**Product**
A radio-controlled, twin-jet disinfection spraying robot on wheels.

**Who needs it and why**
Hospitals, campuses and markets disinfect rooms, corridors and yards. Staff now carry the sprayer and stand in the mist. They want to work from a distance.

**Volume**
- 10 a year.

**Spraying**
- Carries 13 litres of water-based disinfectant, enough for at least 15 minutes with everything spraying.
- Two jets throw a fine mist, droplets under 50 µm, at least 5 m forward.
- The operator aims the jets by radio, from 5° below level to 40° above.
- A second, close mist goes to both sides from waist to shoulder height, and upward.
- Each mist can be shut off alone. The jets' flow can be turned down by hand.

**Size and mass**
- Passes a doorway 800 mm wide and 2.0 m high.
- At most 1.1 m long, to turn in a lift.
- At most 100 kg empty.

**Driving**
- At least 1.1 m/s, ramps of 1 in 12, door sills of 10 mm.
- Stops within 0.5 m, also when the stop button is pressed. Stops by itself within 1 s of losing radio.
- One person can push it away when it is dead.

**Power**
- 24 V, to suit the sites' chargers.
- 560 W for the spraying equipment.
- One hour of mixed work: two tankfuls and the driving between them.
- Batteries come out without disturbing the spraying equipment.

**Loads it must survive**
- 200 N rearward at its highest part.
- 200 N downward on a jet.
- 600 N on its rear when it backs into a wall.

**Environment**
- Outdoors, in rain and in its own mist.

**Notice**
- Carries a warning notice of at least 500 x 140 mm, more than 1 m up, facing forward.

The designer's answer:

**What the brief asks of the machine**

At the mass limit, the robot and its liquid weigh 113 kg, or 1,108 N. A 1 in 12 ramp with 5% rolling resistance needs 1,108 x (0.083 + 0.05) = 147 N. The doorway fixes the width, and the push at the top fixes the tall parts. Ten a year rules out moulds and press tools, so I use sawn tube, laser-cut sheet, turned and printed pieces, and bought drives and fittings.

**Getting a fine mist to 5 m**

Pressure alone can't do it. At 6 bar a droplet leaves at √(2 x 600,000/1,000) = 35 m/s. A 40 µm droplet loses most of that speed in about 5 ms, so it stops within 0.2 m. Air has to carry it.

One blower in the body would need two wide ducts that flex over the tilt. Instead, an 80 mm ducted fan of 250 W sits behind each barrel of 3 inch PVC pipe. With a 60 W pump that makes the 560 W. Twelve printed vanes behind each mouth take out the fan's swirl, and four nozzles spray inward from a ring of push-in tees. The fans draw through a foam filter, since the robot drives in its own mist.

The close mist comes from a hoop that is also the pipe: three nozzles on each side, 885 to 1,392 mm up, and two on top. Each of the 16 nozzles can pass 48 mL/min, 768 mL/min in all, well within the pump's 3 L/min. Two solenoid valves separate hoop and jets, and a needle valve on the deck throttles the jets.

**Two driven wheels, not four**

Four driven wheels scrub as they turn. With a 600 mm wheelbase and a grip of 0.7, the scrub is 1,108 x 0.7 x 0.3 = 233 N m, or 34 N m at each wheel. A 250 W wheelchair gearmotor is rated at 24 N m. Two driven wheels in front and two castors behind avoid this.

Each motor turns at 3,000 rpm through 40:1, so a 330 mm tyre runs at 75 rpm, or 1.3 m/s. Both give 2 x 24/0.165 = 291 N rated and about 600 N at peak, against 147 N on the ramp and, for a moment, about 290 N to lift the loaded castors over a 10 mm sill, rolling resistance included.

The wheel sits directly on the gearbox axle. Chains and separate bearings would add width and stand in the wet. The tyre's middle is 51.5 mm outboard of the outer bearing's middle. With some 330 N on the wheel, the 20 mm axle sees 330 x 51.5/785 = 22 MPa, plus 330 x 0.7 x 165/785 = 49 MPa in a sideways skid, far below the yield of 42CrMo4. The body is 320 mm wide, which leaves 48 mm to each tyre for the gear case.

The gearmotors have spring-applied brakes of 1.2 N m, which give 2 x 1.2 x 40/0.165 = 580 N at the ground. A lever on each gear case frees the wheel. Its knob ends 185 mm behind the axle, past the tyre.

**Keeping a short, tall robot upright**

Two 12 V 35 Ah lead-acid batteries weigh 22 kg. They lie crosswise behind the axle, 226 to 391 mm above the ground, where their weight helps. The tank stands behind them, and pump, strainer and valves behind the tank, at a rear door. I estimate the empty centre of mass at 239 mm behind the axle and 379 mm up, so braking would pitch the robot at 239/379 = 0.63 g. The brakes give about 0.35 g with a full tank and 0.4 g empty.

**A welded frame under loose panels**

A folded shell would be lighter, but tank, batteries and pump all need large openings in it. I weld a frame from 25 x 25 x 2 mm 6063 tube and screw 1.5 mm 5052 panels to rivet nuts. One tube size serves every member. The rear bumper spans 292 mm between its arms, so 600 N in the middle gives 600 x 292/4/1,308 = 33 MPa, against a yield of about 65 beside a weld.

**The hoop as mast and pipe**

The hoop is 22 x 2.5 mm 304 tube. Each leg takes half of the 200 N, 888 mm above its foot plate: 100 x 888/673 = 132 MPa, against a yield of about 205. A 1.5 mm wall would see 191 MPa, which is too close. Pushed at a corner, the nearer leg takes more, up to 264 MPa if it stood alone. What the other leg shares must be worked out before release. A bent hoop would have fewer welds to leak, but mitred corners need only a saw and a jig, and each hoop is leak-tested anyway. The notice is screwed to bosses on the tube's face, so no screw pierces the pipe.

**Tilting both jets together**

Both barrels stand on one folded stainless cradle, on a 10 mm shaft in acetal bushes. A spur-geared motor on the shaft would need a brake. A lead-screw actuator locks itself.

The actuator's lever is 86 mm at 10° down and only 55 mm at 45° up. The worst load is at the bottom. There, 200 N at a mouth acts 252 mm ahead of the axis, and the head, estimated at 6.7 kg, adds at most 7 N m. That is (50 + 7)/0.086 = 660 N, above the 500 N rating for moving but below the 750 N peak. The range uses 72 of the 75 mm stroke and takes under 4 s.

The guard rail under the head stays 29 mm above the deck at 10° down, so a finger isn't crushed. The control board also limits the current on the way down.

**Keeping water out and leads moving**

Electronics sit in two IP65 boxes, 25 mm off the body and inside the tyres' width. Most of their leads enter through potted conduits, the others through glands and sealed plugs. The jets' hose passes the deck beside the head stand, close to the tilt axis, so it hardly moves. The fan leads hang in free loops and unplug under the cradle. Hoses are 8 mm up to the valves and the hoop, and 6 mm to the jets.

**Assembly and service**

Frame first, then castors, floor, pump group, battery tray, tank and actuator. Side panels, gearmotors and deck follow. Head and hoop are built on the bench and fitted whole, then the boxes, the end panels and the wheels. For a battery change, the front panel comes off with six screws and one plug. The tray then slides out forward after its plug and two screws.

**Check against the brief**

- Doorway and length: met, at 704 wide, 1,562 high and 945 mm long.
- Mass: about 80 kg by estimate, to be weighed.
- 13 litres: met. The tank holds about 14 to the brim.
- Spraying time: met by calculation. A float switch keeps back 1.5 litres, and the needle valve passes at most 300 mL/min to the jets, so 11.5 litres last 11.5/(0.3 + 0.384) = 17 minutes.
- Throw and droplet size: to be tested. The needle valve leaves the jets at most 6 x (150/192)² = 3.7 bar, at which such nozzles usually spray coarser than 50 µm. If so, they need finer nozzles and a stronger pump.
- Aim: met, from -10° to +45°.
- Close mist, separate shut-off and flow control: met. I expect the mist to coarsen below about 110 mL/min a jet.
- Speed, ramp and sill: met by calculation.
- Stopping: about 0.25 m by calculation, or 0.28 m down the ramp, plus 0.13 m for each 0.1 s the brakes take to close. Distance and the stop on radio loss are to be tested.
- Pushing when dead: met, with both levers up, at 1,108 x 0.05 = 55 N on the level.
- 24 V and 560 W: met.
- One hour: about 320 Wh for spraying and 100 for driving, from 840 Wh nominal, of which lead-acid gives about 60%, or 500 Wh, in an hour. Aged or cold batteries may fall short; then larger ones and a larger tray are needed. To be tested.
- Battery access: met.
- Rear load: met.
- Load on a jet: the actuator holds it. The printed barrel holders and their glue are to be load-tested.
- Push at the top: met for the hoop's strength in the middle, open at a corner, missed for stability. Braked and empty, it tips forward at 80 x 9.81 x 239/1,535 = 122 N, and rearward at about 164 N with the castors swung forward. This comes from the short length, and the handbook must warn of it, but a warning won't stop 80 kg from falling on someone. Before release, the robot needs anti-tip supports in front and behind, which clear ramps, sills and castors and keep it within 1.1 m, and a test with 200 N both ways. The model still lacks these supports.
- Rain and its own mist: to be tested. The boxes are sealed and the deck is lapped, but the rear door has open air slots, which need louvres if rain drives in. The buyer must still name the disinfectant, since chlorine attacks bare aluminium.
- Notice: met, at 558 x 162 mm, with its lower edge 1,134 mm up.

One more trade-off: the hoop stays full between jobs, so it needs flushing after each day's work.

design.py (build123d, millimetres) builds the pieces and their assembly, and ends with product, the parts list, where each made piece names the folder of its shop programs. Its other words: bodies: what moves as one, the first standing still; joins: how the copies of a body hold; joints: a tree, each at 0 in the pose drawn; loops: pins that close a linkage; couples: gears, screws, belts and cables; rolls: how it runs on the floor; cables: drawn only; order: each copy with the way it comes from, and how far; show: about six seconds of the product at work; along: threaded on before the wire is fixed; slings: cloth or cord fast to two bodies; carries: the load of its use; yearly: how many are made in a year; spec: the ratings, loads, sizes and flows of such a product; drives: what moves each axis; tools: tool points with their payload. Part 1 of 4:

FILE: design.py
"""Radio-controlled twin-jet disinfection robot. x to the right, y rearward, z up; origin on the floor under the axle."""
import math
from functools import cache

from build123d import *


# ---- Body
BODY_HALF, FRONT_Y, SKIRT_Z, BROW_Z, DECK_Z = 160, -90, 135, 560, 650
REAR_Y = 730
SKIN = 1.5
SLOPE_DEG = 45
SLOPE_RUN = DECK_Z - BROW_Z
SKIRT_LIP, SKIRT_LIP_HALF = 18, 151
DECK_LIP, SLOPE_SHORT = 12.5, 3  # the deck laps over the slope, which ends so far below it
SEAL_W, SEAL_T, SEAL_GAP = 9, 3, 2  # a foam strip in that lap
DOOR_FOOT, DOOR_TOP = 202, 455  # the rear panel is a door without wires, between the bumper's welds and the switch panel
PLACARD_W, PLACARD_H, PLACARD_Z, PLACARD_T = 205, 298, 334, 1
PILOT_X, AMBER_UP, BLUE_UP = 111, 52, 95  # on the slope, measured up from the brow
GAUGE_X, GAUGE_UP, GAUGE_W, GAUGE_H = 60, 58, 12, 52
GAUGE_DEPTH = 18
PANEL_HOLE = 22.5  # IEC 60947-5-1 mounting hole, for M22 x 1.5 bodies
M4_CLEAR, M5_CLEAR, M6_CLEAR, M6_COARSE, M8_CLEAR = 4.5, 5.5, 6.6, 7.2, 9

# ---- Frame of 25 x 25 x 2 aluminium tube
TUBE, TUBE_WALL = 25, 2
FRAME_HALF = BODY_HALF - SKIN
RAIL_X = FRAME_HALF - TUBE / 2
CROSS_LEN = 2 * (FRAME_HALF - TUBE)
FRAME_Z = 196  # underside of the lower rails
LOW_Z, TOP_Z = FRAME_Z + TUBE / 2, DECK_Z - SKIN - TUBE / 2
FRONT_POST_Y, REAR_POST_Y = FRONT_Y + SKIN + TUBE / 2, REAR_Y - SKIN - TUBE / 2
MID_POST_Y = (275, 525)
MITRE = SLOPE_DEG / 2
STRUT_RUN = SLOPE_RUN - 7.5
STRUT_LEN = STRUT_RUN / math.sin(math.radians(SLOPE_DEG))
STRUT_FOOT, STRUT_HEAD = (FRONT_POST_Y, TOP_Z - STRUT_RUN), (FRONT_POST_Y + STRUT_RUN, TOP_Z)
CROSSBAR_Z, CROSSBAR_HALF = 454, 282
PLUG_HEAD = 3  # a plug closes each end of the crossbar
CROSSBAR_LEN = 2 * (CROSSBAR_HALF - PLUG_HEAD)
CROSSBAR_Y = FRONT_POST_Y + TUBE
CROSS_SCREW_X = 60
FLOOR_SCREW_X = 111  # beside the battery tray
FRONT_SCREW_Z, BROW_TUBE_Z = (LOW_Z, 410), 497
FLOOR_TUBE_Y, FLOOR_BEAM_Y = (FRONT_POST_Y, MID_POST_Y[0], REAR_POST_Y), (90, 445)
DECK_TUBE_Y, STAND_TUBE_Y = (25, REAR_POST_Y), (263, 315)
LOW_SCREW_Y, TOP_SCREW_Y, REAR_SCREW_Z = (-52, 150, 400, 690), (130, 400, 690), (240, 430, 480, 605)
RIVET_NUT_D, VENT_D = 7, 3
PLATE = 6  # motor and castor plates
TIE_Y, TIE_Z = 108, 143  # tube between the motor plates
GUSSET, GUSSET_T = 54, 3  # it braces the front of each motor plate, as the tie does the rear
FLOOR_T = 3
FLOOR_Z = FRAME_Z + TUBE + FLOOR_T
BUMPER_Y, BUMPER_ARM = 780, 80  # its face meets a wall before the stop button and the isolator's key do

# ---- Wheels and gearmotors. Gearmotor sizes along the axle count outward from its mounting face
TYRE_R, TYRE_HALF, WHEEL_X = 165, 72, 280
TREAD_ROWS, TREAD_DEPTH = 44, 5
BEAD_R, BEAD_HALF, RIM_T = 76, 56, 2  # 6 x 4.5 inch rim
AXLE_D, AXLE_SHOULDER, AXLE_END = 20, 85.5, 130.5
KEY, KEY_LEN, KEY_SUNK, KEYWAY_TOP = 6, 32, 3.5, 12.8  # DIN 6885 key for a 20 shaft
HUB_D, HUB_LEN, HUB_FLANGE_D, HUB_FLANGE_T, WHEEL_PCD = 40, 46, 94, 8, 70
HUB_FACE = WHEEL_X - RIM_T - FRAME_HALF - AXLE_SHOULDER
END_WASHER_D, END_WASHER_T = 32, 4
MOTOR_D, MOTOR_CAN, MOTOR_BELL, MOTOR_DROP = 101, 55, 20, 41
MOTOR_POLES, CAN_WALL, MAGNET_GAP = 4, 4, 16
PINION_TEETH, WHEEL_TEETH, FIRST_MODULE, SECOND_MODULE = 12, 76, 0.8, 1
STAGE_RATIO = WHEEL_TEETH / PINION_TEETH
FIRST_SPAN, SECOND_SPAN = (m * (PINION_TEETH + WHEEL_TEETH) / 2 for m in (FIRST_MODULE, SECOND_MODULE))
LAY_DROP = (SECOND_SPAN**2 - FIRST_SPAN**2 + MOTOR_DROP**2) / (2 * MOTOR_DROP)
LAY_SIDE = math.sqrt(SECOND_SPAN**2 - LAY_DROP**2)
CASE_R, CASE_LOBE_R, CASE_DEPTH, CASE_FLANGE = 47, 36, 36, 8
MOTOR_BOLTS = [(s * x, y) for x, y in ((60, 15), (77, -22)) for s in (-1, 1)]
AXLE_BEARING_AT, ARMATURE_BEARING_AT = (38, 64), (-62, 2)
CASE_SCREWS = [(s * x, y) for x, y in ((33, 35), (62, -5), (62, -51), (25, -66)) for s in (-1, 1)]
BRAKE_D = 76
LEVER_UP, LEVER_OUT, LEVER_LEN, LEVER_SWING, KNOB_D, KNOB_LEN = 55, 32, 155, 30, 22, 30  # the freewheel lever

# ---- Castors, 150 wheel, plate 105 x 80 with holes at 80 x 60
CASTOR_X, CASTOR_Y, CASTOR_R, CASTOR_TRAIL, CASTOR_TOP_T = 140, 605, 75, 45, 4
CASTOR_Z = FRAME_Z - PLATE
CASTOR_BOLTS = [(x, y) for x in (-30, 30) for y in (-40, 40)]

# ---- Batteries (size U1), tank and pump, on the floor
BATTERY_W, BATTERY_L, BATTERY_H = 132, 197, 165  # BCI size U1
BATTERY_Y = 186  # the two lie crosswise and meet here, so far back that they keep the robot from tipping forward
POST_X, POST_Y, POST_D, POST_H, LUG_UP, BOOT_REACH = 40, 75, 16, 20, 16, 28  # each post is drawn with its cable lug and bolt
BATTERY_PLAY, SLIDE_T, SLIDE_H, SLIDE_LIP, SLIDE_FRONT, SLIDE_GRIP_H = 2, 2, 28, 126, -84, 56  # their tray slides out forward
SLIDE_HALF, SLIDE_BACK = BATTERY_L / 2 + BATTERY_PLAY + SLIDE_T, BATTERY_Y + BATTERY_W + BATTERY_PLAY + SLIDE_T
GUIDE_FRONT, GUIDE_LEG, GUIDE_PLAY = -60, 11.5, 1.5
BATTERY_PAD_W, BATTERY_PAD_T = 18, 3  # foam on all four sides takes up their scatter
TRAY_SCREWS, BATTERY_STOP_LEN = [(-88, 8), (88, 8)], 190
BATTERY_Z = FLOOR_Z + SLIDE_T
CLAMP_W, CLAMP_T, CLAMP_X = 60, 10, 113
CLAMP_WASHER = (6.4, 18, 1.6)  # ISO 7093 M6
CLAMP_ROD, ROD_IN_NUT = 165, 6.5  # a dome nut is locked on each rod, which then turns as a bolt
CLAMP_Z, CLAMP_BOLTS = BATTERY_Z + BATTERY_H, [(-CLAMP_X, BATTERY_Y), (CLAMP_X, BATTERY_Y)]
FUSE_AT, FUSE_FEET, FUSE_HALF, FUSE_LUG_UP = (0, 11), [(-42, 0), (42, 0)], 34, 20  # on the battery tray
BATTERY_PLUG_AT, BATTERY_PLUG_FEET, BATTERY_PLUG_LEN, POLE_PITCH = (18, -42), [(0, -30), (0, 30)], 64, 21
TANK_W, TANK_L, TANK_H, TANK_Y, TANK_WALL = 240, 170, 375, 445, 3  # 13 litres
TANK_Z = FLOOR_Z + SKIN
CAP_X, CAP_D, CAP_TOP = -58, 108, 674
CAP_H, NECK_D, NECK_BORE, NECK_HOLE = 20, 98, 89, 114
SUMP_AT, SUMP_D, SUMP_H, SUMP_BOSS = (-75, 490), 50, 15, 6  # it hangs through tray and floor, with the drain valve under it
FLOAT_X, FLOAT_Z, FLOAT_BOSS = 80, 266, 10  # the float switch reports the last 1.5 litres
TRAY_W, TRAY_L, TRAY_H = TANK_W + 8, TANK_L + 8, 24
STRAP_X, STRAP_W, STRAP_T, STRAP_FOOT, STRAP_BEND = 20, 30, 2, 21, 5
PAD_T, PAD_GAP = 10, 7  # foam under the strap takes up the tank's scatter
STRAP_HALF = TRAY_L / 2 + 6
STRAP_SCREW_Y = [TANK_Y + s * (STRAP_HALF + 13) for s in (-1, 1)]
ARCH_Z, PORT_D, PORT_H = 345, 14, 18  # the hoses arch at this level from one upright push-in port to the next
STRAINER_AT, STRAINER_FEET, STRAINER_H, STRAINER_PORTS = (-88, 625), [(-31, 0), (31, 0)], 60, [(0, -12), (0, 12)]
PUMP_AT, PUMP_FEET, PUMP_H, PUMP_PORTS = (0, 590), [(x, y) for x in (-38, 38) for y in (38, 80)], 68, [(-15, 20), (15, 20)]
VALVES_AT, VALVE_FEET, VALVES_H, VALVE_PORTS = (90, 640), [(0, -38), (0, 38)], 48, [(0, -22), (-18, 22), (18, 22)]  # inlet, hoop, jets
FLOOR_DRAINS = [(s * x, y) for x, y in ((115, 560), (60, 692)) for s in (-1, 1)]
FLOW_VALVE_AT = (70, 600)
STOP_AT, ISOLATOR_AT, CHARGE_AT, CHARGE_FUSE_AT = (0, 590), (-70, 545), (0, 500), (-70, 478)  # x and z, on the switch panel
ISOLATOR_NECK, ISOLATOR_DEPTH, ISOLATOR_STUDS, ISOLATOR_SCREWS = 46, 45, (-14, 14), [(0, -36), (0, 36)]
CHARGE_FUSE_FEET, CHARGE_FUSE_H = [(-22, 0), (22, 0)], 14

# ---- Cable ways
GROMMET_HOLE, GROMMET_BORE, THIN_LEAD, THICK_LEAD = 22, 16, 6, 8  # the floor's grommet is open; the others close on a lead or hose
HOSE_WAY = (-112, sum(STAND_TUBE_Y) / 2)  # the jets' hose rises between the stand's tubes and past the tilt axis
FAN_LEAD_X, FAN_WAY_Y, FAN_SOCKET_Y, FAN_PLUG_DROP, FAN_PLUG_REACH = (45, 112), 345, -23, 22, 17  # the fan leads unplug under the cradle, ahead of the pivot shaft
FAN_WAYS = [(x, FAN_WAY_Y) for x in FAN_LEAD_X]
FLOOR_WAY = (-40, 341)
YELLOW_WAY, GREY_WAY = (-35, 375), (328, 285)  # y and z, on the left panel
CONDUIT_AT, CONDUIT_D, CONDUIT_SPIGOT, CONDUIT_BORE = (325, 420), 50, 40, 34
GASKET_T, GASKET_GAP = 3, 2  # a foam washer at each end of a conduit
LANE_R = 11  # in each conduit the leads lie on a ring round the supply lead; by diameter, from the rearmost upward
LANES = {-1: {"valves": 5, "level": 4, "stop": 5, "actuator": 5, "left motor": 5, "right motor": 5, "pump": 5},
         1: {"plus": 8, "right fan": 8, "left fan": 8, "minus": 8, "link": 6, "charge": 3}}
SADDLE_X, LEAD_Y = 49, (200, 215)  # the motor leads under the floor

# ---- Head. In its own frame the origin is the tilt axis, -y is forward and z is up
TILT = 10
PIVOT_Y, PIVOT_Z, TILT_RANGE = 280, 700, (-10, 45)
BARREL_X, BARREL_UP, MOUTH_Y, BULKHEAD_Y = 133, 120, -235, -95
BARREL_D, BARREL_BORE = 89, 82  # 3 inch PVC pipe
BARREL_CLOCK = (0, -45)  # how each nozzle ring is turned
INSERT_LEN, VANES, VANE_LEN, VANE_T, TAIL_D = 70, 12, 48, 1.5, 26
DRIP_LIP_AT, DRIP_LIP_H, DRIP_HOLE_AT, DRIP_HOLE, KEY_RIB = 60, 3, 62.5, 4, (4, 6)  # what settles in a barrel drains out ahead of its fan
BARREL_LEN = BULKHEAD_Y - MOUTH_Y - INSERT_LEN
HOLDER_D, HOLDER_LEN, HOLDER_FLANGE, FAN_BOLT_R, FAN_LEN = 96, 118, 5, 56, 80
BULKHEAD_T, FAN_FLANGE, GLUE_GAP = 3, 6, 0.2
RING_R, RING_BACK, RING_HOSE, TEE_D, TEE_STEM, TEE_HALF = 57, 12, 6, 12, 9, 19
RING_HOSE_BORE, TEE_SOCKET, COLLET_BITE = 4, 14, 0.2  # push-in sockets for 6 x 4 hose
CRADLE_UP, CRADLE_T, PROW_Y, PROW_HALF = 36, 2, -220, 163
PROW_RAKE = 0.8  # the prow, the nose and the rails fall back so much for each mm outward
HOOD_HALF, HOOD_TOP, HOOD_HIP, HOOD_CHAMFER, HOOD_LEAN, HOOD_T = 187, 203, 80, 38, 25, 1
HOOD_SCREW_Y, HOOD_SCREW_UP, CRADLE_LIP = (-72, 4), 19, 32
CRADLE_HALF = HOOD_HALF - (HOOD_HIP - CRADLE_UP) * math.tan(math.radians(HOOD_LEAN))
NOSE_Y, NOSE_HALF, NOSE_H = -212, 76, 113
RAIL_D, RAIL_BEND, UPPER_RAIL, LOWER_RAIL = 10, 15, (-212, 155), (-135, 140, 7)  # apex, half width, height; at the actuator's lower limit switch, the lower clears the deck by a finger's 25
FILTER_T, PLENUM = 20, 29  # the fans draw through the whole filter across this gap
FILTER_Y = BULKHEAD_Y + BULKHEAD_T + FAN_LEN + PLENUM
HOOD_BACK_Y = FILTER_Y + FILTER_T
SPLITTER_AT = (-112, -77)
LUG_T, LUG_X, BUSH_D, BUSH_FLANGE_D, BUSH_FLANGE_T, SHAFT_D = 5, 78, 14, 20, 2, 10
STAND_T, STAND_EAR_R, STAND_MARGIN, STAND_LEAD_IN = 3, 14, 13, 0.5
STAND_HALF = LUG_X + LUG_T + BUSH_FLANGE_T + 0.5 + STAND_T
CLEVIS_Y, CLEVIS_UP, CLEVIS_GAP, PIN_D = -85, 15, 21, 6
ANCHOR_Y, ANCHOR_Z = 205, 468  # lower pin of the actuator
GAITER_Y, GAITER_HOLE = 209, 74  # its way through the deck, in the middle of its swing

# ---- Spray hoop of 22 x 2.5 stainless tube, and the sign
HOOP_D, HOOP_Y, HOOP_HALF, HOOP_TOP, HOOP_CORNER, HOOP_HIP = 22, 600, 268, 1535, 90, 822
HOOP_WALL, HOOP_END = 2.5, 480  # the wall bears a push of 200 N at the top
FOOT_T, FOOT_SCREW_Y, FOOT_SCREW_Z = 3, (HOOP_Y - 24, HOOP_Y + 24), (520, TOP_Z)
LEG_X = BODY_HALF + FOOT_T + HOOP_D / 2
HOOP_KNEE = HOOP_HIP - (HOOP_HALF - LEG_X)
TOP_NOZZLE_X, SIDE_NOZZLE_Z = 107, (885, 1156, 1392)
BOSS_D, BOSS_H, BOSS_SPIGOT, BOSS_SUNK = 10, 4, 8, 3
LEG_END_H, LEG_END_SUNK = 8.5, 1.5  # the weld takes up the short spigot and leaves no crevice
ELBOW_DROP, ELBOW_REACH, ELBOW_TURN = 16, 23, 135  # the elbow looks outward and rearward, where fingers reach its collet
HOOP_WAY = (VALVES_AT[1] + VALVE_PORTS[1][1], HOOP_END - LEG_END_H - ELBOW_DROP)
SIGN_W, SIGN_H, SIGN_Z, SIGN_SCREW_Z = 558, 162, 1215, (1144, 1286)
SIGN_T, SIGN_BOSS_H, SIGN_THREAD = 1.5, 9, 7.6

# ---- Side boxes. In a box's frame x runs along it, y up and z outward from its back
BOX_L, BOX_H, BOX_DEPTH, LID_DEPTH, BOX_WALL, BOX_Y, BOX_Z, BOX_GAP = 300, 264, 107, 25, 3, 400, 478, 25
BOX_SCREW_Z = (371, 585)
BOX_BOSS, BOX_PLATE_T, SPACER_ACROSS, SPACER_THREAD, STUD_OUT = 9, 3, 17, 12, 8
SLEEVE_D, SLEEVE_LEN = 10, BOX_BOSS - 0.2  # each spacer runs on through the plastic, so that its screw tightens on metal
BOX_SCREWS = [(y - BOX_Y, z - BOX_Z) for y in MID_POST_Y for z in BOX_SCREW_Z]
LID_SCREWS = [(sx * (BOX_L / 2 - 8), sy * (BOX_H / 2 - 8)) for sx in (-1, 1) for sy in (-1, 1)]
KNOCKOUT_OUT, KNOCKOUTS = 62, ((87, 29), (0, 38), (-87, 29))  # height and diameter
SOCKET_UP, SOCKET_NECK, SOCKET_FLANGE = (-38, KNOCKOUTS[2][0]), 28, 36  # the upper clears the middle knock-out's groove; the lower stands in a knocked-out hole
SOCKET_CODE = (110, 215)  # where each has its second key, so that the left and right motors can't be exchanged
BREATHER_AT, BREATHER_SIZE = (-115, 69), (40, 64, 26)  # under the power box
TOWER_AT, TOWER_D, TOWER_TIER = (-100, 33), 50, 67
TIER_THREAD, TIER_NOSE = 45, 6
GLAND_AT = ((115, 62), (60, 92))  # yellow and grey cable, under the control box
DRIVER_AT, DRIVER_FEET = (-70, 50), [(x, y) for x in (-38, 38) for y in (-28, 28)]
CONTACTOR_AT, CONTACTOR_FEET = (15, -65), [(0, -33), (0, 33)]
FUSE_BLOCK_AT, FUSE_BLOCK_FEET = (95, -40), [(0, -48), (0, 48)]
ESC_AT, ESC_FEET = ((10, 62), (55, 62)), [(0, -40), (0, 40)]
STRIP_AT, STRIP_FEET = (100, 62), [(0, -38), (0, 38)]
RECEIVER_AT, RECEIVER_FEET = (85, 70), [(-28, 0), (28, 0)]
BOARD_AT, BOARD_L, BOARD_W, BOARD_R, BOARD_T, BOARD_RISE = (-45, 20), 150, 110, 3, 1.6, 12
BOARD_HOLES = [(sx * (BOARD_L / 2 - 5), sy * (BOARD_W / 2 - 5)) for sx in (-1, 1) for sy in (-1, 1)]
BOARD_PLUGS = {"supply": (-54, 46), "link": (-22, 47), "receiver": (14, 47), "panel": (36, 47), "level": (56, 47), "stop": (-66.5, 18),
               "pump": (-54, -46), "valves": (-32, -47), "left motor": (-8, -47), "right motor": (20, -47), "actuator": (48, -47)}

X, Y, Z = Vector(1, 0, 0), Vector(0, 1, 0), Vector(0, 0, 1)
SIDES = (-1, 1)
CUT = Mode.SUBTRACT
BASE = (Align.CENTER, Align.CENTER, Align.MIN)


# ======================================================================== Features that many pieces share

def place(origin, x=X, z=Z):
    return Location(Plane(origin, x_dir=x, z_dir=z))


def facing(origin, z):
    return Location(Plane(origin, z_dir=z))


def rod(d, z0, z1, at=((0, 0),), mode=Mode.ADD):
    """Round bosses or holes along z."""
    with Locations(*[(x, y, z0) for x, y in at]):
        Cylinder(d / 2, z1 - z0, align=BASE, mode=mode)


def peg(d, start, way, length, mode=Mode.ADD):
    """A round boss or hole that runs from start along way."""
    with Locations(facing(start, way)):
        Cylinder(d / 2, length, align=BASE, mode=mode)


def block(w, l, z0, z1, r=0, at=(0, 0), mode=Mode.ADD):
    """A pad or pocket along z, with corners of radius r."""
    with BuildSketch(Plane.XY.offset(z0)) as pad:
        with Locations(at):
            RectangleRounded(w, l, r) if r else Rectangle(w, l)
    extrude(pad.sketch, z1 - z0, mode=mode)


def hexagon(across, z0, z1, mode=Mode.ADD):
    with BuildSketch(Plane.XY.offset(z0)) as nut:
        RegularPolygon(across / 2, 6, major_radius=False)
    extrude(nut.sketch, z1 - z0, mode=mode)


def spun(profile, mode=Mode.ADD):
    """Revolves a list of (radius, z) about z."""
    revolve(Face(Wire.make_polygon([(r, 0, z) for r, z in profile])), Axis.Z, mode=mode)


def holes(d, at):
    with Locations(*at):
        Circle(d / 2, mode=CUT)


def bend(before, corner, after, r):
    """Start, middle and end of the arc of radius r that rounds a corner."""
    a, b = (before - corner).normalized(), (after - corner).normalized()
    half = math.radians(a.get_angle(b)) / 2
    return corner + a * (r / math.tan(half)), corner + (a + b).normalized() * (r / math.sin(half) - r), corner + b * (r / math.tan(half))


def rounded(points, radii):
    """Lines through the points, with an arc at each inner one."""
    points, edges = [Vector(p) for p in points], []
    last = points[0]
    for k, r in enumerate(radii, 1):
        start, middle, end = bend(*points[k - 1:k + 2], r)
        edges += [Edge.make_line(last, start), Edge.make_three_point_arc(start, middle, end)]
        last = end
    return edges + [Edge.make_line(last, points[-1])]


def folded(points, t):
    """Section of a sheet that lies to the left of the points, bent to an inside radius of one thickness."""
    near = [Vector(p) for p in points]
    left = [Z.cross(b - a).normalized() for a, b in zip(near, near[1:])]
    far = [p + (m + n) * (t / (1 + m.dot(n))) for p, m, n in zip(near, left[:1] + left, left + left[-1:])]
    outside = [m.cross(n).Z > 0 for m, n in zip(left, left[1:])]
    ends = [Edge.make_line(near[k], far[k]) for k in (0, -1)]
    return Face(Wire(rounded(near, [2 * t if o else t for o in outside]) + rounded(far, [t if o else 2 * t for o in outside]) + ends))


def both_sides(half):
    """An outline from its right half."""
    return [*half, *[(-x, y) for x, y in reversed(half) if x]]


def mitre_ends(length, start, end):
    """Saws the ends of a tube along z; a positive angle moves the cut toward +z on the +y side."""
    split(bisect_by=Plane((0, 0, 0), z_dir=(0, -math.tan(math.radians(start)), 1)), keep=Keep.TOP)
    split(bisect_by=Plane((0, 0, length), z_dir=(0, -math.tan(math.radians(end)), 1)), keep=Keep.BOTTOM)


def tube(stock, length, drilled=(), start=0, end=0):
    """A frame tube ("square") or hoop tube ("round") along z. drilled: (diameter, outward direction, z) through one wall."""
    with BuildPart() as part:
        with BuildSketch(Plane.XY.offset(-TUBE)):
            if stock == "square":
                Rectangle(TUBE, TUBE)
                Rectangle(TUBE - 2 * TUBE_WALL, TUBE - 2 * TUBE_WALL, mode=CUT)
            else:
                Circle(HOOP_D / 2)
                Circle(HOOP_D / 2 - HOOP_WALL, mode=CUT)
        extrude(amount=length + 2 * TUBE)
        mitre_ends(length, start, end)
        for d, way, z in drilled:
            peg(d, (0, 0, z), way, TUBE, CUT)
    return part.part


# ======================================================================== Frame

def seats(way, places, origin=0):
    return [(RIVET_NUT_D, way, p - origin) for p in places]


def vented(length):
    return ("square", length, [(VENT_D, X, length / 2 - 40)])


RAIL_START, POST_START, HOOP_RAIL_START = FRONT_POST_Y + TUBE / 2, FRAME_Z + TUBE, MID_POST_Y[1] + TUBE / 2
RAIL_END, POST_END = REAR_POST_Y - TUBE / 2, TOP_Z - TUBE / 2
TOP_RAIL_LEN = REAR_Y - SKIN - STRUT_HEAD[0]
SIDE_LEN = HOOP_TOP - HOOP_CORNER - HOOP_HIP
CUT_LIST = {
    "Lower rail": ("square", RAIL_END - RAIL_START, seats(X, LOW_SCREW_Y, RAIL_START)),
    "Left top rail": ("square", TOP_RAIL_LEN, seats(X, TOP_SCREW_Y + FOOT_SCREW_Y, STRUT_HEAD[0]), -MITRE),
    "Right top rail": ("square", TOP_RAIL_LEN, seats(-X, TOP_SCREW_Y + FOOT_SCREW_Y, STRUT_HEAD[0]), -MITRE),
    "Front post": ("square", STRUT_FOOT[1] - FRAME_Z, seats(-Y, FRONT_SCREW_Z, FRAME_Z), 0, -MITRE),
    "Strut": ("square", STRUT_LEN, seats(X, [STRUT_LEN / 2]), -MITRE, MITRE),
    "Mid post": ("square", POST_END - POST_START, seats(X, BOX_SCREW_Z, POST_START)),
    "Rear post": ("square", POST_END - FRAME_Z, seats(Y, REAR_SCREW_Z, FRAME_Z)),
    "Hoop rail": ("square", RAIL_END - HOOP_RAIL_START, seats(X, FOOT_SCREW_Y, HOOP_RAIL_START)),
    "Cross tube": ("square", CROSS_LEN, seats(X, (-CROSS_SCREW_X, CROSS_SCREW_X), -CROSS_LEN / 2)),
    "Floor tube": ("square", CROSS_LEN, seats(X, (-FLOOR_SCREW_X, FLOOR_SCREW_X), -CROSS_LEN / 2)),
    "Beam": vented(CROSS_LEN),
    "Motor tie": vented(2 * (FRAME_HALF - PLATE)),
    "Crossbar": ("square", CROSSBAR_LEN, []),
    "Bumper": ("square", 2 * FRAME_HALF, []),
    "Bumper arm": ("square", BUMPER_ARM, []),
    "Battery stop": ("square", BATTERY_STOP_LEN, []),
    "Hoop top": ("round", 2 * (HOOP_HALF - HOOP_CORNER), [(BOSS_SPIGOT, Y, HOOP_HALF - HOOP_CORNER + s * TOP_NOZZLE_X) for s in SIDES], -MITRE, MITRE),
    "Hoop shoulder": ("round", HOOP_CORNER * math.sqrt(2), [], -MITRE, MITRE),
    "Hoop side": ("round", SIDE_LEN, [(BOSS_SPIGOT, Y, z - HOOP_HIP) for z in SIDE_NOZZLE_Z], -MITRE, MITRE),
    "Hoop knee": ("round", (HOOP_HALF - LEG_X) * math.sqrt(2), [], MITRE, MITRE),
    "Hoop leg": ("round", HOOP_KNEE - HOOP_END, [], 0, -MITRE),
}


def make_lower_rail():
    return tube(*CUT_LIST["Lower rail"])


def make_left_top_rail():
    return tube(*CUT_LIST["Left top rail"])


def make_right_top_rail():
    return tube(*CUT_LIST["Right top rail"])


def make_front_post():
    return tube(*CUT_LIST["Front post"])


def make_strut():
    return tube(*CUT_LIST["Strut"])


def make_mid_post():
    return tube(*CUT_LIST["Mid post"])


def make_rear_post():
    return tube(*CUT_LIST["Rear post"])


def make_hoop_rail():
    return tube(*CUT_LIST["Hoop rail"])


def make_cross_tube():
    return tube(*CUT_LIST["Cross tube"])


def make_floor_tube():
    return tube(*CUT_LIST["Floor tube"])


def make_beam():
    return tube(*CUT_LIST["Beam"])


def make_motor_tie():
    return tube(*CUT_LIST["Motor tie"])


def make_crossbar():
    return tube(*CUT_LIST["Crossbar"])


def make_bumper():
    return tube(*CUT_LIST["Bumper"])


def make_bumper_arm():
    return tube(*CUT_LIST["Bumper arm"])


def make_battery_stop():
    return tube(*CUT_LIST["Battery stop"])


def make_motor_plate():
    """Origin on the axle. It hangs from the lower rail and arches over the motor's can."""
    front, back, low, high = FRONT_Y + SKIN + 0.5, TIE_Y + 20, TIE_Z - 18 - TYRE_R, FRAME_Z - TYRE_R
    with BuildPart() as part:
        with BuildSketch() as outline:
            Polygon((front, low), (back, low), (back, high), (front, high), align=None)
            holes(MOTOR_D + 2, [(0, -MOTOR_DROP)])
            fillet(outline.vertices().group_by(Axis.Y)[0], 4)
            holes(M6_CLEAR, MOTOR_BOLTS)
        extrude(amount=PLATE)
    return part.part


def make_motor_gusset():
    with BuildPart() as part:
        with BuildSketch():
            Polygon((0, 0), (GUSSET, 0), (GUSSET, 6), (6, GUSSET), (0, GUSSET), align=None)
        extrude(amount=GUSSET_T)
    return part.part


def make_tube_plug():
    """Origin on the tube's end; its ribs are drawn flat."""
    with BuildPart() as part:
        block(TUBE, TUBE, 0, PLUG_HEAD, 1.5)
        fillet(part.edges().group_by(Axis.Z)[-1], 1)
        block(TUBE - 2 * TUBE_WALL, TUBE - 2 * TUBE_WALL, -12, 0)
        block(16, 16, -12, 0, mode=CUT)
    return part.part


def make_cable_saddle():
    """Origin on its adhesive face; the leads pass along y."""
    with BuildPart() as part:
        with BuildSketch(Plane.XZ):
            with Locations((0, -13.5)):
                RectangleRounded(33, 27, 2)
            with Locations((0, -14.5)):
                RectangleRounded(29, 21, 2, mode=CUT)
        extrude(amount=10, both=True)
    return part.part


def make_castor_plate():
    with BuildPart() as part:
        with BuildSketch():
            RectangleRounded(2 * CASTOR_X + 90, 120, 12)
            RectangleRounded(2 * CASTOR_X - 130, 56, 20, mode=CUT)
            holes(M8_CLEAR, [(s * CASTOR_X + x, y) for s in SIDES for x, y in CASTOR_BOLTS])
        extrude(amount=PLATE)
    return part.part


def lug(reach, width, r, bore, t, shift=0):
    """A plate with a round nose about its bore, and its root at y = reach."""
    with BuildPart() as part:
        with BuildSketch():
            with BuildLine() as edges:
                CenterArc((0, 0), r, 180, 180)
                Polyline((r, 0), (shift + width / 2, reach), (shift - width / 2, reach), (-r, 0))
            make_face(edges.edges())
            Circle(bore / 2, mode=CUT)
        extrude(amount=t)
    return part.part


def make_anchor_lug():
    return lug(MID_POST_Y[0] - TUBE / 2 - ANCHOR_Y, TUBE - 3, 11, PIN_D, LUG_T)


# ======================================================================== Panels

SLOPE = Plane((0, FRONT_Y, BROW_Z), x_dir=X, z_dir=(0, -1, 1))
FRONT_SCREWS = [(s * RAIL_X, z) for s in SIDES for z in FRONT_SCREW_Z] + [(s * CROSS_SCREW_X, BROW_TUBE_Z) for s in SIDES]
STRUT_MIDDLE = ((STRUT_FOOT[0] + STRUT_HEAD[0]) / 2, (STRUT_FOOT[1] + STRUT_HEAD[1]) / 2)
SIDE_SCREWS = [(y, LOW_Z) for y in LOW_SCREW_Y] + [(y, TOP_Z) for y in TOP_SCREW_Y] + [STRUT_MIDDLE]
FOOT_SCREWS = [(y, z) for y in FOOT_SCREW_Y for z in FOOT_SCREW_Z]
SPACERS = [(y, z) for y in MID_POST_Y for z in BOX_SCREW_Z]
DOOR_SCREWS, SWITCH_PANEL_SCREWS = ([(s * RAIL_X, z) for s in SIDES for z in rows] for rows in (REAR_SCREW_Z[:2], REAR_SCREW_Z[2:]))
DECK_SCREWS, STAND_SCREWS = ([(s * CROSS_SCREW_X, y) for y in rows for s in SIDES] for rows in (DECK_TUBE_Y, STAND_TUBE_Y))
FLOOR_SCREWS = [(s * FLOOR_SCREW_X, y) for y in FLOOR_TUBE_Y for s in SIDES]


def shifted(at, points):
    return [(at[0] + x, at[1] + y) for x, y in points]


STRAP_SCREWS = [(STRAP_X, y) for y in STRAP_SCREW_Y]
UNIT_SCREWS = shifted(PUMP_AT, PUMP_FEET) + shifted(VALVES_AT, VALVE_FEET) + shifted(STRAINER_AT, STRAINER_FEET)
TRAY_STUDS, PANEL_STUDS = shifted(FUSE_AT, FUSE_FEET) + shifted(BATTERY_PLUG_AT, BATTERY_PLUG_FEET), shifted(CHARGE_FUSE_AT, CHARGE_FUSE_FEET)
FLOOR_NUTS = STRAP_SCREWS + UNIT_SCREWS
CLINCH_M4_HOLE, CLINCH_M6_HOLE, STANDOFF_HOLE, STUD_HOLE, SUMP_HOLE = 5.4, 8.7, 4.2, 4, SUMP_D + 8


def make_front_panel():
    """Drawn in the robot's frame: a return lip, the upright face and the slope with its lamps."""
    short = SLOPE_RUN - SLOPE_SHORT
    with BuildPart() as part:
        with BuildSketch(Plane.YZ):
            add(folded([(FRONT_Y + short, BROW_Z + short), (FRONT_Y, BROW_Z), (FRONT_Y, SKIRT_Z), (FRONT_Y + SKIRT_LIP, SKIRT_Z)], SKIN))
        extrude(amount=BODY_HALF, both=True)
        for s in SIDES:
            block(40, 60, SKIRT_Z - 1, SKIRT_Z + 4, at=(s * (SKIRT_LIP_HALF + 20), FRONT_Y), mode=CUT)
        with BuildSketch(Plane.XZ.offset(-FRONT_Y)):
            with Locations(*FRONT_SCREWS):
                Circle((M5_CLEAR + 0.5) / 2)
        with BuildSketch(SLOPE):
            with Locations((PILOT_X, AMBER_UP), (PILOT_X, BLUE_UP)):
                Circle(PANEL_HOLE / 2)
            with Locations((GAUGE_X, GAUGE_UP)):
                RectangleRounded(GAUGE_W, GAUGE_H, 1)
        extrude(amount=-2 * SKIN, mode=CUT)
    return part.part


def make_placard():
    with BuildPart() as part:
        block(PLACARD_W, PLACARD_H, 0, PLACARD_T, 1)
    return part.part


def side_panel(ways):
    """Drawn in the robot's y and z. ways: further (diameter, centre) holes."""
    front, back, top, inset = FRONT_Y + SKIN, REAR_Y - SKIN, DECK_Z - SKIN, 1.2
    with BuildPart() as part:
        with BuildSketch():
            Polygon((front, FRAME_Z), (back, FRAME_Z), (back, top), (FRONT_Y + SLOPE_RUN + inset, top), (front, BROW_Z - inset), align=None)
            holes(2 * CASE_R + 8, [(0, TYRE_R)])
            with Locations((CASTOR_Y, FRAME_Z)):
                RectangleRounded(110, 16, 5, mode=CUT)  # clears the castor bolts
            with Locations((CROSSBAR_Y, CROSSBAR_Z)):
                RectangleRounded(TUBE + 2, TUBE + 2, 1, mode=CUT)
            holes(M5_CLEAR + 0.5, SIDE_SCREWS + FOOT_SCREWS + SPACERS)
            holes(CONDUIT_SPIGOT + 0.5, [CONDUIT_AT])
            for d, at in ways:
                holes(d, [at])
        extrude(amount=SKIN)
    return part.part


def make_left_panel():
    return side_panel([(GROMMET_HOLE, at) for at in (YELLOW_WAY, GREY_WAY, HOOP_WAY)])


def make_right_panel():
    return side_panel([])


def make_rear_panel():
    """The door to strainer, pump and valves."""
    with BuildPart() as part:
        with BuildSketch():
            with Locations((0, (DOOR_FOOT + DOOR_TOP) / 2)):
                RectangleRounded(2 * BODY_HALF, DOOR_TOP - DOOR_FOOT, 2)
            holes(M5_CLEAR + 0.5, DOOR_SCREWS)
            with Locations((0, 320)), GridLocations(110, 16, 2, 6):  # air for pump and batteries
                SlotOverall(90, 6, mode=CUT)
        extrude(amount=SKIN)
    return part.part


def make_switch_panel():
    low, high = DOOR_TOP + 1, DECK_Z - SKIN
    with BuildPart() as part:
        with BuildSketch():
            with Locations((0, (low + high) / 2)):
                RectangleRounded(2 * BODY_HALF, high - low, 2)
            holes(M5_CLEAR + 0.5, SWITCH_PANEL_SCREWS)
            holes(PANEL_HOLE, [STOP_AT, CHARGE_AT])
            holes(ISOLATOR_NECK + 0.5, [ISOLATOR_AT])
            holes(M5_CLEAR, shifted(ISOLATOR_AT, ISOLATOR_SCREWS))
            holes(STUD_HOLE, PANEL_STUDS)
        extrude(amount=SKIN)
    return part.part


UP_SLOPE = Vector(math.cos(math.radians(SLOPE_DEG)), math.sin(math.radians(SLOPE_DEG)))
DECK_FOLD = Vector(FRONT_Y + SLOPE_RUN - SKIN - SEAL_GAP / UP_SLOPE.Y, 0)  # y and z of the lip's root, on the deck's underside
SEAL_AT = DECK_FOLD - UP_SLOPE * (DECK_LIP - 1 - SEAL_W / 2)


def make_deck():
    """It sheds water over all four walls; in front a lip laps over the slope."""
    with BuildPart() as part:
        with BuildSketch(Plane.YZ):
            add(folded([DECK_FOLD - UP_SLOPE * DECK_LIP, DECK_FOLD, (REAR_Y, 0)], SKIN))
        extrude(amount=BODY_HALF, both=True)
        for d, at in ((M5_CLEAR + 0.5, DECK_SCREWS + STAND_SCREWS), (NECK_HOLE, [(CAP_X, TANK_Y)]), (PANEL_HOLE, [FLOW_VALVE_AT]),
                      (GROMMET_HOLE, [HOSE_WAY, *FAN_WAYS]), (GAITER_HOLE, [(0, GAITER_Y)])):
            rod(d, 0, SKIN, at, CUT)
    return part.part


def make_deck_seal():
    """At its free thickness; origin under the deck's lip."""
    with BuildPart() as part:
        block(2 * BODY_HALF, SEAL_W, -SEAL_T, 0)
    return part.part


def make_floor():
    with BuildPart() as part:
        with BuildSketch():
            with Locations((0, (FRONT_Y + REAR_Y) / 2)):
                RectangleRounded(CROSS_LEN - 2, REAR_Y - FRONT_Y - 2 * SKIN - 1, 4)
            holes(M5_CLEAR + 0.5, FLOOR_SCREWS)
            holes(CLINCH_M4_HOLE, FLOOR_NUTS)
            holes(CLINCH_M6_HOLE, TRAY_SCREWS)
            holes(SUMP_HOLE, [SUMP_AT])
            holes(8, FLOOR_DRAINS)
            holes(GROMMET_HOLE, [FLOOR_WAY])
        extrude(amount=FLOOR_T)
    return part.part


# ======================================================================== Drive

def case_outline(inset=0):
    with BuildSketch() as outline:
        Circle(CASE_R - inset)
        with Locations((LAY_SIDE, -LAY_DROP), (-LAY_SIDE, -LAY_DROP)):
            Circle(CASE_LOBE_R - inset)
        with Locations((0, -LAY_DROP)):
            Rectangle(2 * LAY_SIDE, 2 * (CASE_LOBE_R - inset))
    return outline.sketch


ON_MOTOR, ON_LAYSHAFT = [(0, -MOTOR_DROP)], [(LAY_SIDE, -LAY_DROP)]


def make_gear_case():
    with BuildPart() as part:
        extrude(case_outline(), CASE_DEPTH)
        rod(MOTOR_D, 0, 12, ON_MOTOR)
        with BuildSketch():
            for x, y in MOTOR_BOLTS:
                SlotCenterPoint((x * 0.75, y * 0.75), (x, y), 18)
        extrude(amount=CASE_FLANGE)
        rod(10, CASE_FLANGE, CASE_DEPTH, CASE_SCREWS)
        block(18, 24, CASE_FLANGE, LEVER_OUT - 3.1, 8.9, (0, LEVER_UP - 3))  # boss of the freewheel lever
        rod(11, 12, 16, [(0, LEVER_UP)], CUT)
        rod(8.06, 12, LEVER_OUT, [(0, LEVER_UP)], CUT)
        extrude(case_outline(3.5).moved(Pos(0, 0, 12)), CASE_DEPTH, mode=CUT)
        rod(M6_CLEAR, 0, CASE_FLANGE, MOTOR_BOLTS, CUT)
        rod(22, 0, 9, ON_MOTOR, CUT)
        rod(14, 9, 12, ON_MOTOR, CUT)
        rod(8.05, 4, 12, ON_LAYSHAFT, CUT)
    return part.part


def make_gear_cover():
    first, second = AXLE_BEARING_AT
    with BuildPart() as part:
        extrude(case_outline().moved(Pos(0, 0, CASE_DEPTH)), 6)
        spun([(0, CASE_DEPTH), (34, CASE_DEPTH), (34, 44), (28, 50), (28, 84), (0, 84)])
        with BuildPart(mode=Mode.PRIVATE) as rib:
            with BuildSketch(Plane.XZ):
                Polygon((25, CASE_DEPTH), (45, CASE_DEPTH), (45, 43), (29, 72), (25, 72), align=None)
            extrude(amount=2, both=True)
        with PolarLocations(0, 6, 30):
            add(rib.part)
        rod(10, CASE_DEPTH, CASE_DEPTH + 6, CASE_SCREWS)
        with Locations(*[(x, y, CASE_DEPTH + 6) for x, y in CASE_SCREWS]):  # heads of the case screws
            add(screw("button", 4, 1))
        spun([(0, CASE_DEPTH), (21, CASE_DEPTH), (21, first + 12), (18, first + 12), (18, second), (21, second), (21, 84), (0, 84)], CUT)
        rod(8.05, CASE_DEPTH, CASE_DEPTH + 4.5, ON_LAYSHAFT, CUT)
    return part.part


def make_freewheel_lever():
    """Raised, it draws the dog clutch out of the output gear, and the wheel runs free of motor and brake. Clutch and detent stay undrawn"""
    with BuildPart() as part:
        with BuildSketch(Plane.XY.offset(LEVER_OUT - 3)):
            Circle(7)
            Polygon((0, -5), (LEVER_LEN + 15, -4), (LEVER_LEN + 15, 4), (0, 5), align=None)
        extrude(amount=6)
        spun([(0, 12.1), (5.3, 12.1), (5.3, 15.9), (4, 15.9), (4, LEVER_OUT), (0, LEVER_OUT)])
    return part.part


def make_freewheel_knob():
    with BuildPart() as part:
        peg(KNOB_D, (LEVER_LEN, 0, LEVER_OUT), X, KNOB_LEN)
        fillet(part.edges().filter_by(GeomType.CIRCLE), 7)
        add(make_freewheel_lever(), mode=CUT)
    return part.part


def make_motor_stator():
    """Steel can with a ferrite magnet and a brush holder for each pole."""
    with BuildPart() as part:
        rod(MOTOR_D, -MOTOR_CAN, 0)
        rod(MOTOR_D - 2 * CAN_WALL, -MOTOR_CAN, 0, mode=CUT)
        with BuildSketch(Plane.XY.offset(-38)):
            Circle(MOTOR_D / 2 - 1)
            Circle(35.5, mode=CUT)
            with PolarLocations(MOTOR_D / 4, MOTOR_POLES):
                Rectangle(MOTOR_D / 2, MAGNET_GAP, mode=CUT)
        extrude(amount=36)
        with Locations((0, 0, -51)), PolarLocations(30.2, MOTOR_POLES):
            Box(36, 10, 9, align=BASE)
    return part.part


def make_motor_armature():
    pinion = FIRST_MODULE * PINION_TEETH / 2 - 0.2
    with BuildPart() as part:
        spun([(0, -82), (4, -82), (4, -55), (5.5, -55), (5.5, -53), (12, -53), (12, -40), (30, -40), (35, -36), (35, -4), (30, -1), (5.5, -1),
              (5.5, 2), (4, 2), (4, 12.5), (pinion, 12.5), (pinion, 20.5), (0, 20.5)])
    return part.part


def make_motor_end_bell():
    back = -MOTOR_CAN - MOTOR_BELL
    with BuildPart() as part:
        spun([(11, -MOTOR_CAN), (MOTOR_D / 2, -MOTOR_CAN), (MOTOR_D / 2, back + 8), (MOTOR_D / 2 - 8, back), (BRAKE_D / 2 + 1, back), (BRAKE_D / 2 + 1, -62), (11, -62)])
    return part.part


def make_motor_brake():
    with BuildPart() as part:
        spun([(4.2, -75), (BRAKE_D / 2, -75), (BRAKE_D / 2, -62), (8, -62), (8, -63), (4.2, -63)])
    return part.part


def make_motor_encoder():
    with BuildPart() as part:
        rod(30, -85, -75)
        rod(8.6, -83, -75, mode=CUT)
    return part.part


def make_layshaft():
    wheel, pinion = FIRST_MODULE * WHEEL_TEETH / 2 - 0.2, SECOND_MODULE * PINION_TEETH / 2 - 0.2
    with BuildPart() as part:
        spun([(0, 4.5), (4, 4.5), (4, 12.1), (7, 12.1), (7, 13), (wheel, 13), (wheel, 20), (pinion, 20), (pinion, 35.9), (4, 35.9), (4, 40), (0, 40)])
    return part.part


KEY_AT = (AXLE_SHOULDER + AXLE_END) / 2


def key_shape(depth):
    with BuildSketch(Plane((AXLE_D / 2 - KEY_SUNK, 0, KEY_AT), x_dir=Z, z_dir=X)) as slot:
        SlotOverall(KEY_LEN, KEY)
    return slot.sketch, depth


def make_axle():
    """The gearmotor's output shaft with its wheel."""
    gear, r, (first, second) = SECOND_MODULE * WHEEL_TEETH / 2 - 0.2, AXLE_D / 2, AXLE_BEARING_AT
    with BuildPart() as part:
        spun([(0, 22), (gear, 22), (gear, 35), (12.5, 35), (12.5, first), (r, first), (r, second + 12), (12.5, second + 12), (12.5, AXLE_SHOULDER),
              (r - 0.01, AXLE_SHOULDER), (r - 0.01, AXLE_END - 1), (r - 1, AXLE_END), (0, AXLE_END)])
        rod(8, AXLE_END - 22, AXLE_END, mode=CUT)
        extrude(*key_shape(KEY_SUNK), mode=CUT)
    return part.part


def make_key():
    with BuildPart() as part:
        extrude(*key_shape(KEY))
    return part.part


@cache
def ring(bore, outside, width):
    with BuildPart() as part:
        spun([(bore / 2, 0), (outside / 2, 0), (outside / 2, width), (bore / 2, width)])
    return part.part


def make_lip_seal():
    with BuildPart() as part:
        spun([(21, 0), (21, 7), (12.55, 7), (12.55, 3), (15, 5), (19, 5), (19, 0)])
    return part.part


def make_hub():
    r, flange, bore, back = HUB_D / 2, HUB_FLANGE_D / 2, AXLE_D / 2, HUB_FACE - HUB_FLANGE_T
    with BuildPart() as part:
        spun([(bore + 0.5, 0), (r - 1, 0), (r, 1), (r, back), (flange - 0.5, back), (flange, back + 0.5), (flange, HUB_FACE - 0.5), (flange - 0.5, HUB_FACE),
              (r, HUB_FACE), (r, HUB_LEN - 1), (r - 1, HUB_LEN), (bore + 0.5, HUB_LEN), (bore, HUB_LEN - 0.5), (bore, 0.5)])
        block(KEYWAY_TOP, KEY, 0, HUB_LEN, at=(KEYWAY_TOP / 2, 0), mode=CUT)
        rod(8, back, HUB_FACE, WHEEL_BOLTS, CUT)
    return part.part


WHEEL_BOLTS = [(p.position.X, p.position.Y) for p in PolarLocations(WHEEL_PCD / 2, 4, 45)]


def make_end_washer():
    with BuildPart() as part:
        r = END_WASHER_D / 2
        spun([(M8_CLEAR / 2, 0), (r, 0), (r, END_WASHER_T - 1), (r - 1, END_WASHER_T), (M8_CLEAR / 2, END_WASHER_T)])
    return part.part


def make_rim():
    """Two pressed halves, back to back, and the valve."""
    seat, flange = BEAD_R, BEAD_HALF
    half = [(HUB_D / 2 + 0.15, RIM_T), (54, RIM_T), (64, 12), (66, 30), (seat - RIM_T, 40), (seat - RIM_T, flange + RIM_T), (87, flange + RIM_T), (87, flange),
            (seat, flange), (seat, 39), (68, 29), (66, 11), (56, 1)]
    with BuildPart() as part:
        spun(half + [(r, -z) for r, z in reversed(half)])
        rod(M8_CLEAR, -RIM_T, RIM_T, WHEEL_BOLTS, CUT)
        peg(8, (67, 0, 20), (-1, 0, 1), 30)
    return part.part


def make_tyre():
    """13 inch turf tyre: rows of three chevron blocks between two shoulder blocks."""
    crown = TYRE_R - TREAD_DEPTH
    with BuildPart() as part:
        with BuildSketch(Plane.XZ):
            with BuildLine():
                Polyline((87.5, BEAD_HALF), (BEAD_R, BEAD_HALF), (BEAD_R, BEAD_HALF - 9), (90, BEAD_HALF - 7))
                ThreePointArc((90, BEAD_HALF - 7), (122, TYRE_HALF - 6), (143, 58))
                Polyline((143, 58), (crown - 11, 47), (crown - 6, 16), (crown - 6, 0), (crown, 0), (crown, 17), (crown - 4, 51), (146, 66))
                ThreePointArc((146, 66), (122, TYRE_HALF), (87.5, BEAD_HALF))
            make_face()
            mirror(about=Plane.XZ)
        revolve(axis=Axis.Z)
        with BuildPart(mode=Mode.PRIVATE) as row:
            for r, z, lean, half in ((crown - 0.3, 0, 0, 15), (crown - 2.3, 33, 7, 15), (crown - 2.3, -33, -7, 15), (150.5, 58, 34, 7), (150.5, -58, -34, 7)):
                with BuildSketch(Plane((r, 0, z), x_dir=Y, z_dir=X.rotate(Axis.Y, -lean)).offset(-2)):
                    if half > 10:
                        Polygon((-11, -half), (4, -half), (11, 0), (4, half), (-11, half), (-4, 0), align=None)
                    else:
                        Polygon((-11, -half), (4, -half), (4, half), (-11, half), align=None)
                extrude(amount=TREAD_DEPTH + 2)
        with PolarLocations(0, TREAD_ROWS):
            add(row.part.solids())
    return part.part

def make_castor_top():
    """Origin on top of the plate; the ball race and the king pin hang from it."""
    with BuildPart() as part:
        block(80, 105, -CASTOR_TOP_T, 0, 8)
        spun([(0, -CASTOR_TOP_T), (32, -CASTOR_TOP_T), (32, -17.9), (8, -17.9), (8, -22.1), (20, -22.1), (20, -27), (0, -27)])
        rod(M8_CLEAR, -CASTOR_TOP_T, 0, CASTOR_BOLTS, CUT)
    return part.part


CASTOR_AXLE = Vector(0, CASTOR_TRAIL, CASTOR_R - CASTOR_Z)


def make_castor_fork():
    with BuildPart() as part:
        rod(68, -22, -18)
        for x in (-26, 23):
            with BuildSketch(Plane.YZ.offset(x)):
                Polygon((-21, -20), (CASTOR_AXLE.Y - 12, CASTOR_AXLE.Z - 7), (CASTOR_AXLE.Y + 13, CASTOR_AXLE.Z + 4), (21, -20), align=None)
                with Locations((CASTOR_AXLE.Y, CASTOR_AXLE.Z)):
                    Circle(15)
            extrude(amount=3)
        peg(12, CASTOR_AXLE - X * 32, X, 64)
        for s in SIDES:
            peg(19, CASTOR_AXLE + X * s * 26, X * s, 7)
        rod(16.1, -22, -18, mode=CUT)
    return part.part


def make_castor_wheel():
    half = [(6.04, 22.8), (14, 22.8), (16, 6), (52, 6), (55, 20), (CASTOR_R - 6, 20), (CASTOR_R - 1, 15), (CASTOR_R, 8)]
    with BuildPart() as part:
        spun(half + [(r, -z) for r, z in reversed(half)])
    return part.part


# ======================================================================== Batteries and liquid

def make_battery():
    with BuildPart() as part:
        block(BATTERY_W, BATTERY_L, 0, BATTERY_H, 5)
        chamfer(part.edges().group_by(Axis.Z)[0], 2)
        for s in SIDES:
            block(80, 30, BATTERY_H - 42, BATTERY_H - 14, 4, (0, s * BATTERY_L / 2), CUT)  # hand grips
        rod(POST_D, BATTERY_H, BATTERY_H + POST_H, [(POST_X, s * POST_Y) for s in SIDES])
    return part.part


def make_terminal_boot():
    """It is stretched over a post and its lug; the cable leaves along x."""
    with BuildPart() as part:
        rod(POST_D + 6, 0, POST_H + 4)
        fillet(part.edges().group_by(Axis.Z)[-1], 2)
        peg(15, (0, 0, LUG_UP), X, BOOT_REACH)
        rod(POST_D - 0.5, 0, POST_H, mode=CUT)
        peg(12, (0, 0, LUG_UP), X, BOOT_REACH, CUT)
    return part.part


def make_battery_clamp():
    """An insulating bar over the seam. The posts of a battery that is turned round stand under it, and the rods then don't reach their nuts."""
    with BuildPart() as part:
        block(2 * CLAMP_X + 20, CLAMP_W, 0, CLAMP_T, 8)
        rod(M6_COARSE, 0, CLAMP_T, shifted((0, -BATTERY_Y), CLAMP_BOLTS), CUT)
    return part.part


def make_battery_tray():
    """Drawn in the robot's x and y: a hat section whose lips run in the guides, with a grip in front and a wall behind."""
    with BuildPart() as part:
        with BuildSketch(Plane.XZ.offset(3 * SLIDE_T - SLIDE_BACK)):
            add(folded(both_sides([(-SLIDE_LIP, SLIDE_H), (-SLIDE_HALF, SLIDE_H), (-SLIDE_HALF, 0)]), SLIDE_T))
        extrude(amount=SLIDE_BACK - SLIDE_FRONT - 6 * SLIDE_T)
        with BuildSketch(Plane.YZ):
            add(folded([(SLIDE_FRONT, SLIDE_GRIP_H), (SLIDE_FRONT, 0), (SLIDE_BACK, 0), (SLIDE_BACK, SLIDE_H)], SLIDE_T))
        extrude(amount=SLIDE_HALF - 3 * SLIDE_T, both=True)
        with BuildSketch(Plane.XZ.offset(-SLIDE_FRONT)):
            with Locations((0, SLIDE_GRIP_H - 26)):
                SlotOverall(100, 28)
        extrude(amount=-SLIDE_T, mode=CUT)
        rod(CLINCH_M6_HOLE, SLIDE_H, SLIDE_H + SLIDE_T, CLAMP_BOLTS, CUT)
        rod(M6_COARSE, 0, SLIDE_T, TRAY_SCREWS, CUT)
        rod(STUD_HOLE, 0, SLIDE_T, TRAY_STUDS, CUT)
    return part.part


def make_battery_pad():
    """At its free thickness; origin on its adhesive face."""
    with BuildPart() as part:
        block(BATTERY_STOP_LEN, BATTERY_PAD_W, 0, BATTERY_PAD_T)
    return part.part


GUIDE_X, GUIDE_H = SLIDE_LIP + GUIDE_PLAY + SLIDE_T, SLIDE_H + GUIDE_PLAY + 2 * SLIDE_T


def make_tray_guide():
    """An angle that stands on the floor and reaches over a lip of the battery tray."""
    with BuildPart() as part:
        with BuildSketch(Plane.XZ):
            add(folded([(0, 0), (0, GUIDE_H), (-GUIDE_LEG, GUIDE_H)], SLIDE_T))
        extrude(amount=(SLIDE_BACK - GUIDE_FRONT) / 2, both=True)
    return part.part


SUMP_IN_TANK = (SUMP_AT[0], SUMP_AT[1] - TANK_Y)


def make_tank_tray():
    with BuildPart() as part:
        for plane, across, along in ((Plane.XZ, TRAY_W, TRAY_L), (Plane.YZ, TRAY_L, TRAY_W)):
            with BuildSketch(plane):
                add(folded([(-across / 2, TRAY_H), (-across / 2, 0), (across / 2, 0), (across / 2, TRAY_H)], SKIN))
            extrude(amount=along / 2 - 3 * SKIN, both=True)
        rod(SUMP_HOLE, 0, SKIN, [SUMP_IN_TANK], CUT)
    return part.part


NECK_TOP, TANK_BACK = CAP_TOP - 3 - TANK_Z, TANK_Y + TANK_L / 2


def make_tank():
    """The pump draws from the sump through a pick-up tube; the drain is the sump's lowest point."""
    pick_up, outlet, level = (STRAINER_AT[0], SUMP_IN_TANK[1]), ARCH_Z - TANK_Z, FLOAT_Z - TANK_Z
    reach = TANK_L / 2 + PORT_H - pick_up[1]
    with BuildPart() as part:
        block(TANK_W, TANK_L, 0, TANK_H, 25)
        fillet(part.edges().group_by(Axis.Z)[0] + part.edges().group_by(Axis.Z)[-1], 12)
        rod(NECK_D, TANK_H, NECK_TOP, [(CAP_X, 0)])
        rod(SUMP_D, -SUMP_H, 0, [SUMP_IN_TANK])
        rod(22, -SUMP_H - SUMP_BOSS, -SUMP_H, [SUMP_IN_TANK])
        peg(30, (FLOAT_X, 0, level), Y, TANK_L / 2 + FLOAT_BOSS)
        with BuildPart(mode=CUT) as room:
            block(TANK_W - 2 * TANK_WALL, TANK_L - 2 * TANK_WALL, TANK_WALL, TANK_H - TANK_WALL, 25 - TANK_WALL)
            fillet(room.edges().group_by(Axis.Z)[0] + room.edges().group_by(Axis.Z)[-1], 12 - TANK_WALL)
            rod(SUMP_D - 2 * TANK_WALL, TANK_WALL - SUMP_H, TANK_WALL, [SUMP_IN_TANK])
        rod(10, 8 - SUMP_H, outlet, [pick_up])
        peg(PORT_D, (pick_up[0], pick_up[1] - 7, outlet), Y, reach + 7)
        rod(6, 8 - SUMP_H, outlet, [pick_up], CUT)
        peg(7, (pick_up[0], pick_up[1] - 4, outlet), Y, reach + 4, CUT)
        rod(NECK_BORE, TANK_H - TANK_WALL - 1, NECK_TOP, [(CAP_X, 0)], CUT)
        rod(10, -SUMP_H - SUMP_BOSS, 0, [SUMP_IN_TANK], CUT)
        peg(16, (FLOAT_X, 0, level), Y, TANK_L, CUT)
    return part.part


SOCKET_H, PLUG_LEN, FLOAT_HEX = 10, 28, 6  # round sockets M12 x 1 and M8 x 1, and their plugs


def make_float_switch():
    """Origin on its shoulder; the float passes through its own tapped hole."""
    with BuildPart() as part:
        hexagon(22, 0, FLOAT_HEX)
        spun([(0, -58), (7, -58), (7, -24), (4, -24), (4, -12), (8, -12), (8, 3), (4, 3), (4, FLOAT_HEX + SOCKET_H), (0, FLOAT_HEX + SOCKET_H)])
    return part.part


def lead_plug(d):
    """A sealed, keyed plug with a coupling nut. Origin on the tip of its socket."""
    r = d / 2
    with BuildPart() as part:
        spun([(r, -8), (r + 1.5, -8), (r + 1.5, 6), (r + 0.5, 6), (r + 0.5, PLUG_LEN - 6), (r - 1, PLUG_LEN), (0, PLUG_LEN), (0, 2), (r, 2)])
    return part.part


def make_filler_cap():
    with BuildPart() as part:
        spun([(1, 0), (CAP_D / 2 - 3, 0), (CAP_D / 2 - 1, -2), (CAP_D / 2 - 1, -CAP_H), (NECK_D / 2, -CAP_H), (NECK_D / 2, -3), (1, -3)])
        with Locations((0, 0, -CAP_H)), PolarLocations(CAP_D / 2 - 1.5, 24):
            Box(3, 4, CAP_H - 4, align=BASE)
    return part.part


STRAP_TOP = TANK_Z + TANK_H + PAD_GAP - FLOOR_Z
STRAP_PATH = [(0, -y, z + STRAP_T / 2) for y, z in both_sides([(STRAP_HALF + STRAP_FOOT, 0), (STRAP_HALF, 0), (STRAP_HALF, STRAP_TOP)])]
STRAP_HOLES = [(0, y - TANK_Y) for y in STRAP_SCREW_Y]


def make_tank_strap():
    with BuildPart() as part:
        with BuildSketch(Plane(STRAP_PATH[0], x_dir=X, z_dir=Y)):
            Rectangle(STRAP_W, STRAP_T)
        sweep(path=Wire(rounded(STRAP_PATH, [STRAP_BEND] * 4)))
        rod(M4_CLEAR + 0.5, 0, STRAP_T, STRAP_HOLES, CUT)
    return part.part


def make_strap_pad():
    """At its free thickness; origin under the strap."""
    with BuildPart() as part:
        block(STRAP_W, TANK_L - 30, -PAD_T, 0)
    return part.part


FOOT_H = 4  # feet of the bought units
BOWL_D, BOWL_UP, BOWL_Y = 44, 34, 25
